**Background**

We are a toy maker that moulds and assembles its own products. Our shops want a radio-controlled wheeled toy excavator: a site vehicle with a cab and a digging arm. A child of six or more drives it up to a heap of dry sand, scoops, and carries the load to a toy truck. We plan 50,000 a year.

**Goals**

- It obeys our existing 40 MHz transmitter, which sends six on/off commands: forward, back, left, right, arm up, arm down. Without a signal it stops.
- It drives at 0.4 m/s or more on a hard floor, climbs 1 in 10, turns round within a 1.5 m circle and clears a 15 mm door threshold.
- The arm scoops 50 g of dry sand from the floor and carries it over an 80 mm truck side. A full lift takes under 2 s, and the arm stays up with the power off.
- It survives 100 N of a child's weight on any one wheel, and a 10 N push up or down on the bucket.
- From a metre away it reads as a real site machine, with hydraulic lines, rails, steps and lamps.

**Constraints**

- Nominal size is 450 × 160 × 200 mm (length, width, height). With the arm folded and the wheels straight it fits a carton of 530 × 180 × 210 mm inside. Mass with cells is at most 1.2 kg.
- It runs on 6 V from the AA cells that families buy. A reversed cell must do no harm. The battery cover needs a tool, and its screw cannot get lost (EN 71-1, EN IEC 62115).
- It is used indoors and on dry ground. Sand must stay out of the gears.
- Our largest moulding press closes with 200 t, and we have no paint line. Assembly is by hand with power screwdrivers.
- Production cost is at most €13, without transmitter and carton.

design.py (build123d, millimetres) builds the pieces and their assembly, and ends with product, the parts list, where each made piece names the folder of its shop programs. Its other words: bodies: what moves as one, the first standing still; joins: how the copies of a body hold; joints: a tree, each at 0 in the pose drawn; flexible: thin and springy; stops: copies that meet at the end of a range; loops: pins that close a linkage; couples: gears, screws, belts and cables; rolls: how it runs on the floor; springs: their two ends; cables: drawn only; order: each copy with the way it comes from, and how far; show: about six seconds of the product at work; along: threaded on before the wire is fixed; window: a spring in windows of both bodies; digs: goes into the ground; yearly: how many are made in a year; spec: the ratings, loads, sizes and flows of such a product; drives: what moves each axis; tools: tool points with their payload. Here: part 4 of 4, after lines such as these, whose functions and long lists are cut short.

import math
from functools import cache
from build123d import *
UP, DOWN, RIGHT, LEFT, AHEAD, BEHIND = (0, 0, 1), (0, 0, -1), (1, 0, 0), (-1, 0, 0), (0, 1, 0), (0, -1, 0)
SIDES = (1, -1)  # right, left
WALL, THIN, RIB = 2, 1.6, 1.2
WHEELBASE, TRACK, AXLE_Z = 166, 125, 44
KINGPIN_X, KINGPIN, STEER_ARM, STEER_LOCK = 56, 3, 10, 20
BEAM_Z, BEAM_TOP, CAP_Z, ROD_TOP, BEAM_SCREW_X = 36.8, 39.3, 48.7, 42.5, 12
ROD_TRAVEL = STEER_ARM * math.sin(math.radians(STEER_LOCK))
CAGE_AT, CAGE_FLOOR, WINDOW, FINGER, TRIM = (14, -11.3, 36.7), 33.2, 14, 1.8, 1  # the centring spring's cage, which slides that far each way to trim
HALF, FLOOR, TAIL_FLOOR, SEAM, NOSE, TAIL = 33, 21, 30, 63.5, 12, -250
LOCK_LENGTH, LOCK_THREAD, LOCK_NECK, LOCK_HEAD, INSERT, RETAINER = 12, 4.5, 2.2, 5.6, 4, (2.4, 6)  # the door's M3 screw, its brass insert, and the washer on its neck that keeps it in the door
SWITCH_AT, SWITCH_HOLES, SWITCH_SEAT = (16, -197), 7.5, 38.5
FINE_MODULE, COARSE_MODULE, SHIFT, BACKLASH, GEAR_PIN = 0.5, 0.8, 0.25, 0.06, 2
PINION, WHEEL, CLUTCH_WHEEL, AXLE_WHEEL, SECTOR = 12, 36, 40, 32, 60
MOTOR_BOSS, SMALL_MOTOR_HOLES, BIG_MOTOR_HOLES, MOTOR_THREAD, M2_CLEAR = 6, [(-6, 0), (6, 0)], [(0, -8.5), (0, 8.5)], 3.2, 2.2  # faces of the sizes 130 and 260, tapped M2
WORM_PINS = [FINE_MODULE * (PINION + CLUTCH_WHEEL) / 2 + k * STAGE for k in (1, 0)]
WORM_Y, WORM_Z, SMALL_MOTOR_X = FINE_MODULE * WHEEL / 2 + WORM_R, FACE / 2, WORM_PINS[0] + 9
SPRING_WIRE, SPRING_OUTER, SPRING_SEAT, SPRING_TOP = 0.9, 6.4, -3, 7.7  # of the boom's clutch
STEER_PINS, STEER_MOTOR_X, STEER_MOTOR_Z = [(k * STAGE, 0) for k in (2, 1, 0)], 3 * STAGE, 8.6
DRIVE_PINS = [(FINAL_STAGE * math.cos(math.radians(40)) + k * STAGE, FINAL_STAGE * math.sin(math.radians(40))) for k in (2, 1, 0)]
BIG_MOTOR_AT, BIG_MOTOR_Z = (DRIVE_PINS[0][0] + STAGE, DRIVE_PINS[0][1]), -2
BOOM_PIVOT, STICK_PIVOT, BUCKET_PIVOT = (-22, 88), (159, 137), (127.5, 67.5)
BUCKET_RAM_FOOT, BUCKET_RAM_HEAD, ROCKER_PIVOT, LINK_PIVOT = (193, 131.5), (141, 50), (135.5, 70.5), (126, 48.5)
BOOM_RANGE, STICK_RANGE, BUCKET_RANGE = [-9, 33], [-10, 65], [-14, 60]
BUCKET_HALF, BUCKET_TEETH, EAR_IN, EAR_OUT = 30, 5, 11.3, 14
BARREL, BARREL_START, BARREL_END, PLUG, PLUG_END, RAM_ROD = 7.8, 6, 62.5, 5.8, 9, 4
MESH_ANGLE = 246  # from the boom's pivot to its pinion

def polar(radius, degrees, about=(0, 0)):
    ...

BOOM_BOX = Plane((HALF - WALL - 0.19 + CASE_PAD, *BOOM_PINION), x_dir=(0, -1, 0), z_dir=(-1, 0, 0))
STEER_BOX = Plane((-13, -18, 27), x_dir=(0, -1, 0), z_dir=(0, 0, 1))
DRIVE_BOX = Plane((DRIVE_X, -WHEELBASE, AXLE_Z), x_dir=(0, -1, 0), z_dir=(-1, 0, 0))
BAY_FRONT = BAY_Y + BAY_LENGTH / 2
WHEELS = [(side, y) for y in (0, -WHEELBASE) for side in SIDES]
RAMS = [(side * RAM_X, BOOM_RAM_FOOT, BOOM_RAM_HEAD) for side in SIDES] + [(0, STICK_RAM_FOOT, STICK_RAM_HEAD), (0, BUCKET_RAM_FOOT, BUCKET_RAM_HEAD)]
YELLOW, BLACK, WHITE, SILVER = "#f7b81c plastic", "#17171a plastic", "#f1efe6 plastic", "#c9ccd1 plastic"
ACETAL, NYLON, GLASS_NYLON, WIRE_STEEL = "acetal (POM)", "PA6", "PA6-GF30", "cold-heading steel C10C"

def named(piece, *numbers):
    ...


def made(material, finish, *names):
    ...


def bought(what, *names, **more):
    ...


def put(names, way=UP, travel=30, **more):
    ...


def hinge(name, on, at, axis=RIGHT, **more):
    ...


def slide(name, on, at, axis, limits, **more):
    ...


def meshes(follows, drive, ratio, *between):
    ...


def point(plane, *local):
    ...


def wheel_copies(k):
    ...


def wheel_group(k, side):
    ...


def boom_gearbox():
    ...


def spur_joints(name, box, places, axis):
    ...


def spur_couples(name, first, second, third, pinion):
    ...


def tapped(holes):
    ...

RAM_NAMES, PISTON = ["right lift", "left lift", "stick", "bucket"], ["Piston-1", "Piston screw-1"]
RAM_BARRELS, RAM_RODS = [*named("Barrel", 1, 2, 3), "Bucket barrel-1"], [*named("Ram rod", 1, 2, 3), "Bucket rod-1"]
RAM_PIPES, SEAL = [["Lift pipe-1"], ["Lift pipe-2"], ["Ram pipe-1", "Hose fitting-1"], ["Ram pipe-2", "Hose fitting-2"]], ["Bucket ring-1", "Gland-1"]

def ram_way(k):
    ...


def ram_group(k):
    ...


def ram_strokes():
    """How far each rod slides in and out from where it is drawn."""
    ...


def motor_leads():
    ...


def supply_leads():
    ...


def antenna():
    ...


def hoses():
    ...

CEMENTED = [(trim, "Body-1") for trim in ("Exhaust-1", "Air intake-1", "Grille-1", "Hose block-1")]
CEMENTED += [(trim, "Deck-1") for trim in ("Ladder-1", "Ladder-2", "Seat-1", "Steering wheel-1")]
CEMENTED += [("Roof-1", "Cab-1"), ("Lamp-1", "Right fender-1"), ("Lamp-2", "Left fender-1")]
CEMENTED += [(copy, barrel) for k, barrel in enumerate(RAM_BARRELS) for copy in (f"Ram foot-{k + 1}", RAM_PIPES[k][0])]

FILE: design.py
CEMENTED += [("Gland-1", "Bucket barrel-1"), *((copy, f"Ram pipe-{k}") for k in (1, 2) for copy in (f"Hose fitting-{k}", f"Ram foot-{k + 2}"))]
# The PP rails and mirrors have barbs, and pins and motor shafts are knurled
PRESSED = [(copy, "Body-1") for piece in ("Hood rail", "Handle", "Foot pin") for copy in named(piece, 1, 2)]
PRESSED += [(copy, "Deck-1") for piece in ("Side railing", "End railing", "Hoop") for copy in named(piece, 1, 2)] + [(copy, "Cab-1") for copy in named("Mirror", 1, 2)]
PRESSED += [("Head pin-1", "Right boom shell-1"), ("Head pin-2", "Left boom shell-1"), *((pin, "Link-1") for pin in named("Link pin", 5, 6, 7, 8))]
PRESSED += [(f"Link pin-{k}", "Right stick shell-1" if k % 2 else "Left stick shell-1") for k in range(1, 5)]
PRESSED += [("Motor pinion-1", "Small motor shaft-1"), ("Worm-1", "Small motor shaft-2"), ("Motor pinion-2", "Drive motor shaft-1"), ("Clutch spindle-1", "Output pinion-1"), ("Door insert-1", "Tub-1")]
SMALL_MOTOR, BIG_MOTOR, SLIDE_SWITCH = "brushed DC motor size 130, 6 V, 0.3 A, 8000 rpm at 1 mN m, with knurled shaft and 100 nF suppressor", "brushed DC motor size 260, 6 V, 0.8 A, 8000 rpm at 2.5 mN m, with knurled shaft and 100 nF suppressor", "slide switch 6 V 3 A"
STEEL = dict(finish="zinc steel", material="steel")

product = {
    "name": "Radio-controlled wheeled toy excavator",
    "yearly": 50000,
    "pieces": {
        **made("ABS", YELLOW, "Tub", "Body", "Deck", "Cab", "Roof", "Seat", "Right fender", "Left fender", "Lamp", "Hub", "Axle beam", "Axle cap", "Battery door"),
        **made("ABS", YELLOW, "Right boom shell", "Left boom shell", "Right stick shell", "Left stick shell"),
        **made("ABS", BLACK, "Steering wheel", "Ladder", "Exhaust", "Air intake", "Grille", "Hose block", "Bucket", "Rocker", "Link", "Ram foot", "Barrel", "Bucket barrel", "Gland", "Hose fitting"),
        **made("ABS", BLACK, "Gearcase base", "Gearcase cover", "Drive case", "Drive lid", "Steering cover", "Trim cage"),
        **made("PP", BLACK, "Side railing", "End railing", "Hoop", "Hood rail", "Handle", "Mirror", "Wide clip", "Narrow clip"),
        **made("PVC", "#1d1d1f plastic", "Outer tyre", "Inner tyre"),
        **made("ABS", SILVER, "Ram rod", "Bucket rod", "Ram pipe", "Lift pipe"),
        **made(WIRE_STEEL, "blackened steel", "Link pin"),
        **made(WIRE_STEEL, "zinc steel", "Clutch spindle"),
        **{name: {"folder": "ram_pin", "material": WIRE_STEEL, "finish": "zinc steel"} for name in ("Foot pin", "Head pin")},
        **{name: {"folder": "cluster_gear", "material": ACETAL, "finish": WHITE} for name in ("First gear", "Second gear")},
        **made(ACETAL, WHITE, "Third gear", "Clutch gear", "Boom sector", "Track rod", "Axle bush", "Piston"),
        **made(GLASS_NYLON, BLACK, "Knuckle"),
        **made(NYLON, WHITE, "Worm", "Motor pinion", "Output pinion", "Axle gear", "Axle sleeve"),
        **made("cold-drawn steel C45", "zinc steel", "Rear axle"),
        **made("spring steel", "steel", "Clutch spring", "Centring spring"),
        **{name: {**piece, "flexible": True} for name, piece in made("phosphor bronze", "nickel", "Bridge contact", "Terminal contact").items()},
        **made("FR4", "green plastic", "Receiver"),
        **bought("TAPPING 2.6x6", "Contact screw", "Switch screw"),
        **bought("TAPPING 2.6x8", "Body screw", "Deck screw", "Fender screw", "Hub screw", "Pivot screw", "Case screw", "Drive screw", "Board screw", "Trim screw"),
        **bought("countersunk tapping screw for plastics 2.6 x 8", "Mount screw", threads=[{"male": True, "d": 2.6, "pitch": -1.17, "from": [0, 0, -1.2], "to": [0, 0, -8]}], **STEEL),
        **bought("captive countersunk cross-head screw M3 x 12, necked", "Door screw", threads=[{"male": True, "d": 3, "pitch": 0.5, "from": [0, 0, LOCK_THREAD - LOCK_LENGTH], "to": [0, 0, -LOCK_LENGTH]}], **STEEL),
        **bought("INSERT M3x4", "Door insert"),
        **bought("retaining washer for captive M3 screws, 2.4 x 6 x 0.5", "Door retainer", flexible=True, finish=WHITE, material=NYLON),
        **bought("ISO7045 M2x4", "Motor screw"),
        **bought("ISO7089 M3", "Clutch washer"),
        **bought("DIN6799 2.3", "Clutch circlip"),
        **bought("TAPPING 2x8", "Piston screw"),
        **bought("TAPPING 2.6x10", "Tyre screw", "Boom screw", "Stick screw", "Axle screw"),
        **bought("ISO7089 M2.5", "Hub washer", "Pivot washer"),
        **bought("ORING 10x2", "Stick ring"),
        **bought("ORING 4x1.5", "Bucket ring"),
        **bought("cable tie 2.5 x 100", "Antenna tie", finish=WHITE, material=NYLON),
        **bought("ISO2338 2x16", "Gear pin"),
        **bought("ISO2338 3x16", "Kingpin"),
        **bought("ISO2338 4x65", "Boom pin"),
        **bought("CELL AA", "Cell"),
        **bought(SMALL_MOTOR, "Small motor", grams=16, threads=tapped(SMALL_MOTOR_HOLES), **STEEL),
        **bought(SMALL_MOTOR, "Small motor shaft", grams=0.9, **STEEL),
        **bought(BIG_MOTOR, "Drive motor", grams=27, threads=tapped(BIG_MOTOR_HOLES), **STEEL),
        **bought(BIG_MOTOR, "Drive motor shaft", grams=0.9, **STEEL),
        **bought(SLIDE_SWITCH, "Switch", grams=1, **STEEL),
        **bought(SLIDE_SWITCH, "Switch slider", grams=0.2, finish=BLACK, material="PA6"),
    },
    "bodies": {
        "frame": ["Tub-1"],
        "rear axle": ["Rear axle-1", "Axle gear-1", *named("Axle sleeve", 1, 2), *wheel_copies(3), *wheel_copies(4), *named("Hub washer", 3, 4), *named("Hub screw", 3, 4)],
        "drive third gear": ["Third gear-2"],
        "drive second gear": ["Second gear-3"],
        "drive first gear": ["First gear-3"],
        "drive motor": ["Drive motor shaft-1", "Motor pinion-2"],
        "steering": ["Knuckle-1", "Hub washer-1", "Hub screw-1"],
        "left knuckle": ["Knuckle-2", "Hub washer-2", "Hub screw-2"],
        "right wheel": wheel_copies(1),
        "left wheel": wheel_copies(2),
        "track rod": ["Track rod-1"],
        "steering third gear": ["Third gear-1"],
        "steering second gear": ["Second gear-1"],
        "steering first gear": ["First gear-1"],
        "steering motor": ["Small motor shaft-1", "Motor pinion-1"],
        # The clutch counts as one body, though its cone slips under overload
        "boom pinion": ["Output pinion-1", *(f"Clutch {piece}-1" for piece in ("gear", "spindle", "spring", "washer", "circlip"))],
        "boom second gear": ["Second gear-2"],
        "boom first gear": ["First gear-2"],
        "boom motor": ["Small motor shaft-2", "Worm-1"],
        "boom": ["Right boom shell-1", "Left boom shell-1", "Boom sector-1", *named("Wide clip", 1, 2), "Narrow clip-1", *named("Head pin", 1, 2), *named("Boom screw", 1, 2, 3, 4)],
        "stick": ["Right stick shell-1", "Left stick shell-1", *named("Stick screw", 1, 2), *(copy for piece in ("Pivot screw", "Pivot washer", "Stick ring") for copy in named(piece, 1, 2)), *named("Link pin", 1, 2, 3, 4)],
        "bucket": ["Bucket-1"],
        "right rocker": ["Rocker-1"],
        "left rocker": ["Rocker-2"],
        "link": ["Link-1", *named("Link pin", 5, 6, 7, 8)],
        **{f"{name} barrel": [RAM_BARRELS[k], f"Ram foot-{k + 1}", *RAM_PIPES[k], *(SEAL if name == "bucket" else [])] for k, name in enumerate(RAM_NAMES)},
        **{f"{name} rod": [rod, *(PISTON if name == "bucket" else [])] for name, rod in zip(RAM_NAMES, RAM_RODS)},
        "switch": ["Switch slider-1"],
    },
    "joins": [[a, b, "press"] for a, b in PRESSED] + [[a, b, "glue"] for a, b in CEMENTED] + [["Cab-1", "Deck-1", "snap"]],
    "joints": [
        hinge("rear axle", "frame", (0, -WHEELBASE, AXLE_Z)),
        *spur_joints("drive", DRIVE_BOX, [*DRIVE_PINS, BIG_MOTOR_AT], RIGHT),
        hinge("steering", "frame", (KINGPIN_X, 0, AXLE_Z), UP, range=[-STEER_LOCK, STEER_LOCK]),
        hinge("left knuckle", "frame", (-KINGPIN_X, 0, AXLE_Z), UP, range=[-STEER_LOCK, STEER_LOCK]),
        hinge("right wheel", "steering", (TRACK / 2, 0, AXLE_Z)),
        hinge("left wheel", "left knuckle", (-TRACK / 2, 0, AXLE_Z)),
        slide("track rod", "frame", (0, -STEER_ARM, ROD_TOP - 1.5), RIGHT, [-ROD_TRAVEL, ROD_TRAVEL]),
        *spur_joints("steering", STEER_BOX, [*STEER_PINS, (STEER_MOTOR_X, 0)], UP),
        *(hinge(f"boom {gear}", "frame", point(BOOM_BOX, x, 0, 0), BOOM_BOX.z_dir) for gear, x in (("pinion", 0), ("second gear", WORM_PINS[1]), ("first gear", WORM_PINS[0]))),
        hinge("boom motor", "frame", point(BOOM_BOX, SMALL_MOTOR_X, WORM_Y, WORM_Z), -BOOM_BOX.x_dir),
        hinge("boom", "frame", (0, *BOOM_PIVOT), range=BOOM_RANGE),
        hinge("stick", "boom", (0, *STICK_PIVOT), range=STICK_RANGE, holds_by=["Stick ring-1", "Right boom shell-1"]),
        hinge("bucket", "stick", (0, *BUCKET_PIVOT), range=BUCKET_RANGE, holds_by=["Bucket ring-1", "Bucket rod-1"]),
        hinge("right rocker", "stick", (EAR_IN, *ROCKER_PIVOT)),
        hinge("left rocker", "stick", (-EAR_IN, *ROCKER_PIVOT)),
        hinge("link", "bucket", (0, *LINK_PIVOT)),
        *(hinge(f"{name} barrel", on, (x, *foot)) for name, on, (x, foot, head) in zip(RAM_NAMES, ("frame", "frame", "boom", "stick"), RAMS)),
        *(slide(f"{name} rod", f"{name} barrel", Vector(RAMS[k][0], *RAMS[k][1]) + ram_way(k) * (BARREL_END - 1.5), ram_way(k), ram_strokes()[k]) for k, name in enumerate(RAM_NAMES)),
        slide("switch", "frame", (*SWITCH_AT, SWITCH_SEAT + 2), RIGHT, [-3, 0], holds_by=["Switch-1", "Switch slider-1"]),
    ],
    "loops": [
        *({"between": [f"{name} rod", to], "at": [x, *head], "axis": RIGHT} for name, to, (x, foot, head) in zip(RAM_NAMES, ("boom", "boom", "stick", "link"), RAMS)),
        *({"between": [rocker, "link"], "at": [side * EAR_IN, *BUCKET_RAM_HEAD], "axis": RIGHT} for rocker, side in zip(("right rocker", "left rocker"), SIDES)),
        *({"between": ["track rod", knuckle], "type": "slot", "along": AHEAD, "at": [side * KINGPIN_X, -STEER_ARM, ROD_TOP - 1.5], "axis": UP} for knuckle, side in zip(("steering", "left knuckle"), SIDES)),
    ],
    "couples": [
        meshes("drive third gear", "rear axle", -AXLE_WHEEL / PINION, "Third gear-2", "Axle gear-1"),
        *spur_couples("drive", "First gear-3", "Second gear-3", "Third gear-2", "Motor pinion-2"),
        meshes("steering third gear", "track rod", -math.degrees(2 / (COARSE_MODULE * PINION)), "Third gear-1", "Track rod-1"),
        *spur_couples("steering", "First gear-1", "Second gear-1", "Third gear-1", "Motor pinion-1"),
        meshes("boom pinion", "boom", SECTOR / PINION, "Output pinion-1", "Boom sector-1"),
        meshes("boom second gear", "boom pinion", -CLUTCH_WHEEL / PINION, "Second gear-2", "Clutch gear-1"),
        meshes("boom first gear", "boom second gear", -WHEEL / PINION, "First gear-2", "Second gear-2"),
        meshes("boom motor", "boom first gear", -WHEEL, "Worm-1", "First gear-2"),
    ],
    "stops": [
        *({"joint": "boom", "at": at, "between": ["Right boom shell-1", "Body-1"]} for at in BOOM_RANGE),
        *({"joint": "stick", "at": at, "between": ["Right stick shell-1", "Right boom shell-1"]} for at in STICK_RANGE),
        {"joint": "bucket", "at": BUCKET_RANGE[0], "between": ["Piston-1", "Bucket barrel-1"]},
        {"joint": "bucket", "at": BUCKET_RANGE[1], "between": ["Piston screw-1", "Ram foot-4"]},
        *({"joint": "bucket rod", "at": at, "between": meeting} for at, meeting in zip(ram_strokes()[3], (["Piston screw-1", "Ram foot-4"], ["Piston-1", "Bucket barrel-1"]))),
        *({"joint": "track rod", "at": way * ROD_TRAVEL, "between": ["Track rod-1", "Axle beam-1"]} for way in SIDES),
        *({"joint": "switch", "at": at, "between": ["Switch slider-1", "Switch-1"]} for at in (-3, 0)),
    ],
    # Drive 72:1 by four spur stages. Boom 1800:1 by a worm and three stages, with a friction clutch that sets the peak.
    # Steering 56:1 by three spur stages and the rack: the motor stalls at lock, and when it is off the spring turns it back to straight ahead.
    "drives": [
        {"joint": "rear axle", "by": ["Drive motor-1", "Drive motor shaft-1"], "rated": 0.12, "peak": 0.23, "speed": 660},
        {"joint": "steering", "by": ["Small motor-1", "Small motor shaft-1"], "rated": 0.04, "peak": 0.1, "speed": 850},
        {"joint": "boom", "by": ["Small motor-2", "Small motor shaft-2"], "rated": 0.4, "peak": 0.5, "speed": 27},
    ],
    "digs": ["Bucket-1"],
    "tools": [{"on": "Bucket-1", "at": [0, 101, 55], "payload_kg": 0.05}],
    "rolls": {"along": AHEAD, "wheels": [["right wheel", "Outer tyre-1", "Inner tyre-1"], ["left wheel", "Outer tyre-2", "Inner tyre-2"], ["rear axle", *named("Outer tyre", 3, 4), *named("Inner tyre", 3, 4)]], "driven_by": "rear axle"},
    "springs": [
        {"copy": "Clutch spring-1", "from": ["boom pinion", point(BOOM_BOX, 0, 0, SPRING_SEAT)], "to": ["boom pinion", point(BOOM_BOX, 0, 0, SPRING_TOP)]},
        {"copy": "Centring spring-1", "from": ["frame", list(Vector(CAGE_AT) - (WINDOW / 2, 0, 0))], "to": ["track rod", list(Vector(CAGE_AT) + (WINDOW / 2, 0, 0))], "window": True},
    ],
    # One rail: four AA cells, 6 V, through the slide switch to J1 on the receiver, then a 2 A resettable fuse (F1) and a MOSFET that blocks reversed cells (Q2).
    # The low-drop regulator U2 gives the decoder U1 and, through R9 and C15, the 40 MHz stage 3.3 V, 3 mA; behind D1, C14 bridges the dips when a motor starts.
    # Drive motor, 0.3 A on the level, 0.8 A on a short climb, 1.4 A stalled on these cells: MOSFET bridge Q21 to Q26, socket J2; its resettable fuse F2 holds 0.5 A and trips at 1 A.
    # Steering motor, 0.65 A stalled at lock: Q31 to Q36, J3; its resettable fuse F3 holds 0.3 A and trips at 0.6 A, after longer than a turn lasts.
    # Boom motor, 0.3 A, which its clutch keeps from stalling: Q41 to Q46, J4. Antenna: J5.
    # There are no sensors or brakes: without a signal all bridges are off, and the switch cuts everything.
    "cables": [*motor_leads(), *supply_leads(), antenna(), *hoses()],
    "order": [
        {"put": ["Tub-1"]},
        put([*named("Bridge contact", 1, 2, 3), *named("Terminal contact", 1, 2)], UP, 45),
        put(named("Contact screw", 1, 2, 3, 4, 5)),
        put(["Switch-1", "Switch slider-1"], UP, 45),
        put(named("Switch screw", 1, 2), UP, 40),
        put("Door insert-1", UP, 40),
        put(named("Gear pin", 1, 2, 3), UP, 45),
        *(put(f"{piece}-1", UP, 45) for piece in ("First gear", "Second gear", "Third gear", "Trim cage", "Centring spring", "Axle beam")),
        put("Trim screw-1", DOWN, 15),
        put(named("Kingpin", 1, 2)),
        put("Track rod-1", UP, 40),
        {"group": "steering motor", "steps": [{"put": ["Steering cover-1"]}, put(["Small motor-1", "Small motor shaft-1"], UP, 25), put(named("Motor screw", 1, 2), DOWN, 10), put("Motor pinion-1", DOWN, 12)]},
        put("@steering motor", UP, 45),
        put(named("Case screw", 1, 2, 3), UP, 35),
        put(named("Knuckle", 1, 2)),
        put("Axle cap-1", UP, 40),
        put(named("Axle screw", 1, 2), UP, 40),
        {"group": "rear drive", "steps": [
            {"put": ["Drive case-1"]},
            put(["Drive motor-1", "Drive motor shaft-1"], RIGHT, 15),
            put(named("Motor screw", 3, 4), LEFT, 25),
            put("Motor pinion-2", LEFT, 25),
            put(named("Gear pin", 6, 7, 8), LEFT),
            *(put(copy, LEFT) for copy in ("First gear-3", "Second gear-3", "Third gear-2", "Axle gear-1", "Drive lid-1")),
            put(named("Case screw", 6, 7, 8), LEFT, 15),
            put("Rear axle-1", LEFT, 95),
            *(put(f"{piece}-{k + 1}", (side, 0, 0), 50) for piece in ("Axle sleeve", "Axle bush") for k, side in enumerate(SIDES)),
        ]},
        put("@rear drive", UP, 75),
        put(named("Drive screw", 1, 2), UP, 40),
        put("Receiver-1"),
        put(named("Board screw", 1, 2, 3, 4)),
        {"group": "upper body", "steps": [{"put": ["Body-1"]}, boom_gearbox(), {"put": ["@boom gearbox"], "path": [[-2.2, 0, 0], [0, 0, -45]]}, put(named("Mount screw", 1, 2), RIGHT, 15), put("Antenna tie-1", DOWN, 70)]},
        put("@upper body", UP, 60),
        put(named("Body screw", 1, 2, 3, 4), DOWN, 85),
        put("Deck-1", UP, 70),
        put(named("Deck screw", 1, 2)),
        put(["Seat-1", "Steering wheel-1"]),
        put("Cab-1", UP, 45),
        put("Roof-1", UP, 10),
        put(named("Ladder", 1, 2), DOWN, 8),
        put(named("End railing", 1, 2), UP, 8),
        put([*named("Side railing", 1, 2), *named("Hoop", 1, 2), *named("Hood rail", 1, 2), "Exhaust-1", "Air intake-1", "Hose block-1"], UP, 8),
        put("Grille-1", BEHIND, 8),
        *(put([f"Handle-{k + 1}", f"Mirror-{k + 1}"], (side, 0, 0), 6) for k, side in enumerate(SIDES)),
        {"group": "arm", "steps": [
            {"put": ["Left boom shell-1"]},
            put(["Boom sector-1", *named("Wide clip", 1, 2), "Narrow clip-1"], RIGHT),
            {"group": "stick", "steps": [
                {"put": ["Left stick shell-1"]},
                *(step for k in (2, 3) for step in (ram_group(k), put(f"@{RAM_NAMES[k]} ram", RIGHT, 15))),
                put("Right stick shell-1", RIGHT, 15),
                put(named("Stick screw", 1, 2), RIGHT, 25),
                *(put(f"Stick ring-{k + 1}", (side, 0, 0), 8) for k, side in enumerate(SIDES)),
            ]},
            put("@stick", RIGHT),
            put("Right boom shell-1", RIGHT),
            put(named("Boom screw", 1, 2, 3, 4), RIGHT),
            *(put(f"{piece}-{k + 1}", (side, 0, 0), 15) for k, side in enumerate(SIDES) for piece in ("Pivot washer", "Pivot screw")),
            put("Bucket-1", (0, -0.3, -1), 40),
            put("Link-1", (0, 0.5, -0.85), 20),
            *(step for k, side in enumerate(SIDES) for step in (put(f"Rocker-{k + 1}", (side, 0, 0), 10), put(named("Link pin", *range(k + 1, 9, 2)), (side, 0, 0), 16))),
        ]},
        put("@arm", (0, *polar(1, MESH_ANGLE - 183)), 70),
        put("Boom pin-1", RIGHT, 75),
        *(step for k, (side, fender) in enumerate(zip(SIDES, ("Right fender-1", "Left fender-1"))) for way in [(side, 0, 0)] for step in (
            ram_group(k),
            put(f"@{RAM_NAMES[k]} ram", (0, 1, -0.3), 25),
            put([f"Foot pin-{k + 1}", f"Head pin-{k + 1}"], way, 16),
            put(fender, way, 15),
            put(named("Fender screw", *range(3 * k + 1, 3 * k + 4)), way, 20),
            put(f"Lamp-{k + 1}", way, 6),
        )),
        *(step for k, (side, y) in enumerate(WHEELS, 1) for way in [(side, 0, 0)] for step in (wheel_group(k, side), put(f"@wheel {k}", way, 45), put(f"Hub washer-{k}", way, 10), put(f"Hub screw-{k}", way, 15))),
        *(put(cell, DOWN) for cell in named("Cell", 1, 2, 3, 4)),
        put("Door retainer-1", DOWN, 8),
        put("Battery door-1", (0, -1, -0.3), 12, turn={"at": [0, BAY_FRONT + 2, FLOOR + WALL], "axis": RIGHT, "angle": 14}),
        put("Door screw-1", DOWN, 15),
    ],
    "show": [
        {"move": {"boom": 28, "stick": 40, "bucket": 55, "rear axle": -160}, "seconds": 1.5},
        {"move": {"boom": -8, "stick": 25, "bucket": 35}, "seconds": 1.2},
        {"move": {"boom": 0, "stick": 0, "bucket": -5}, "seconds": 1},
        {"move": {"boom": 32, "steering": 20, "rear axle": 60}, "seconds": 1.3},
        {"move": {"steering": -20, "stick": 35, "bucket": 60}, "seconds": 1},
        {"move": {"steering": 0, "boom": 0, "stick": 0, "bucket": 0, "rear axle": 0}, "seconds": 1.2},
    ],
    "spec": {"size": [160, 450, 200], "grams": 1000, "volts": 6},
}
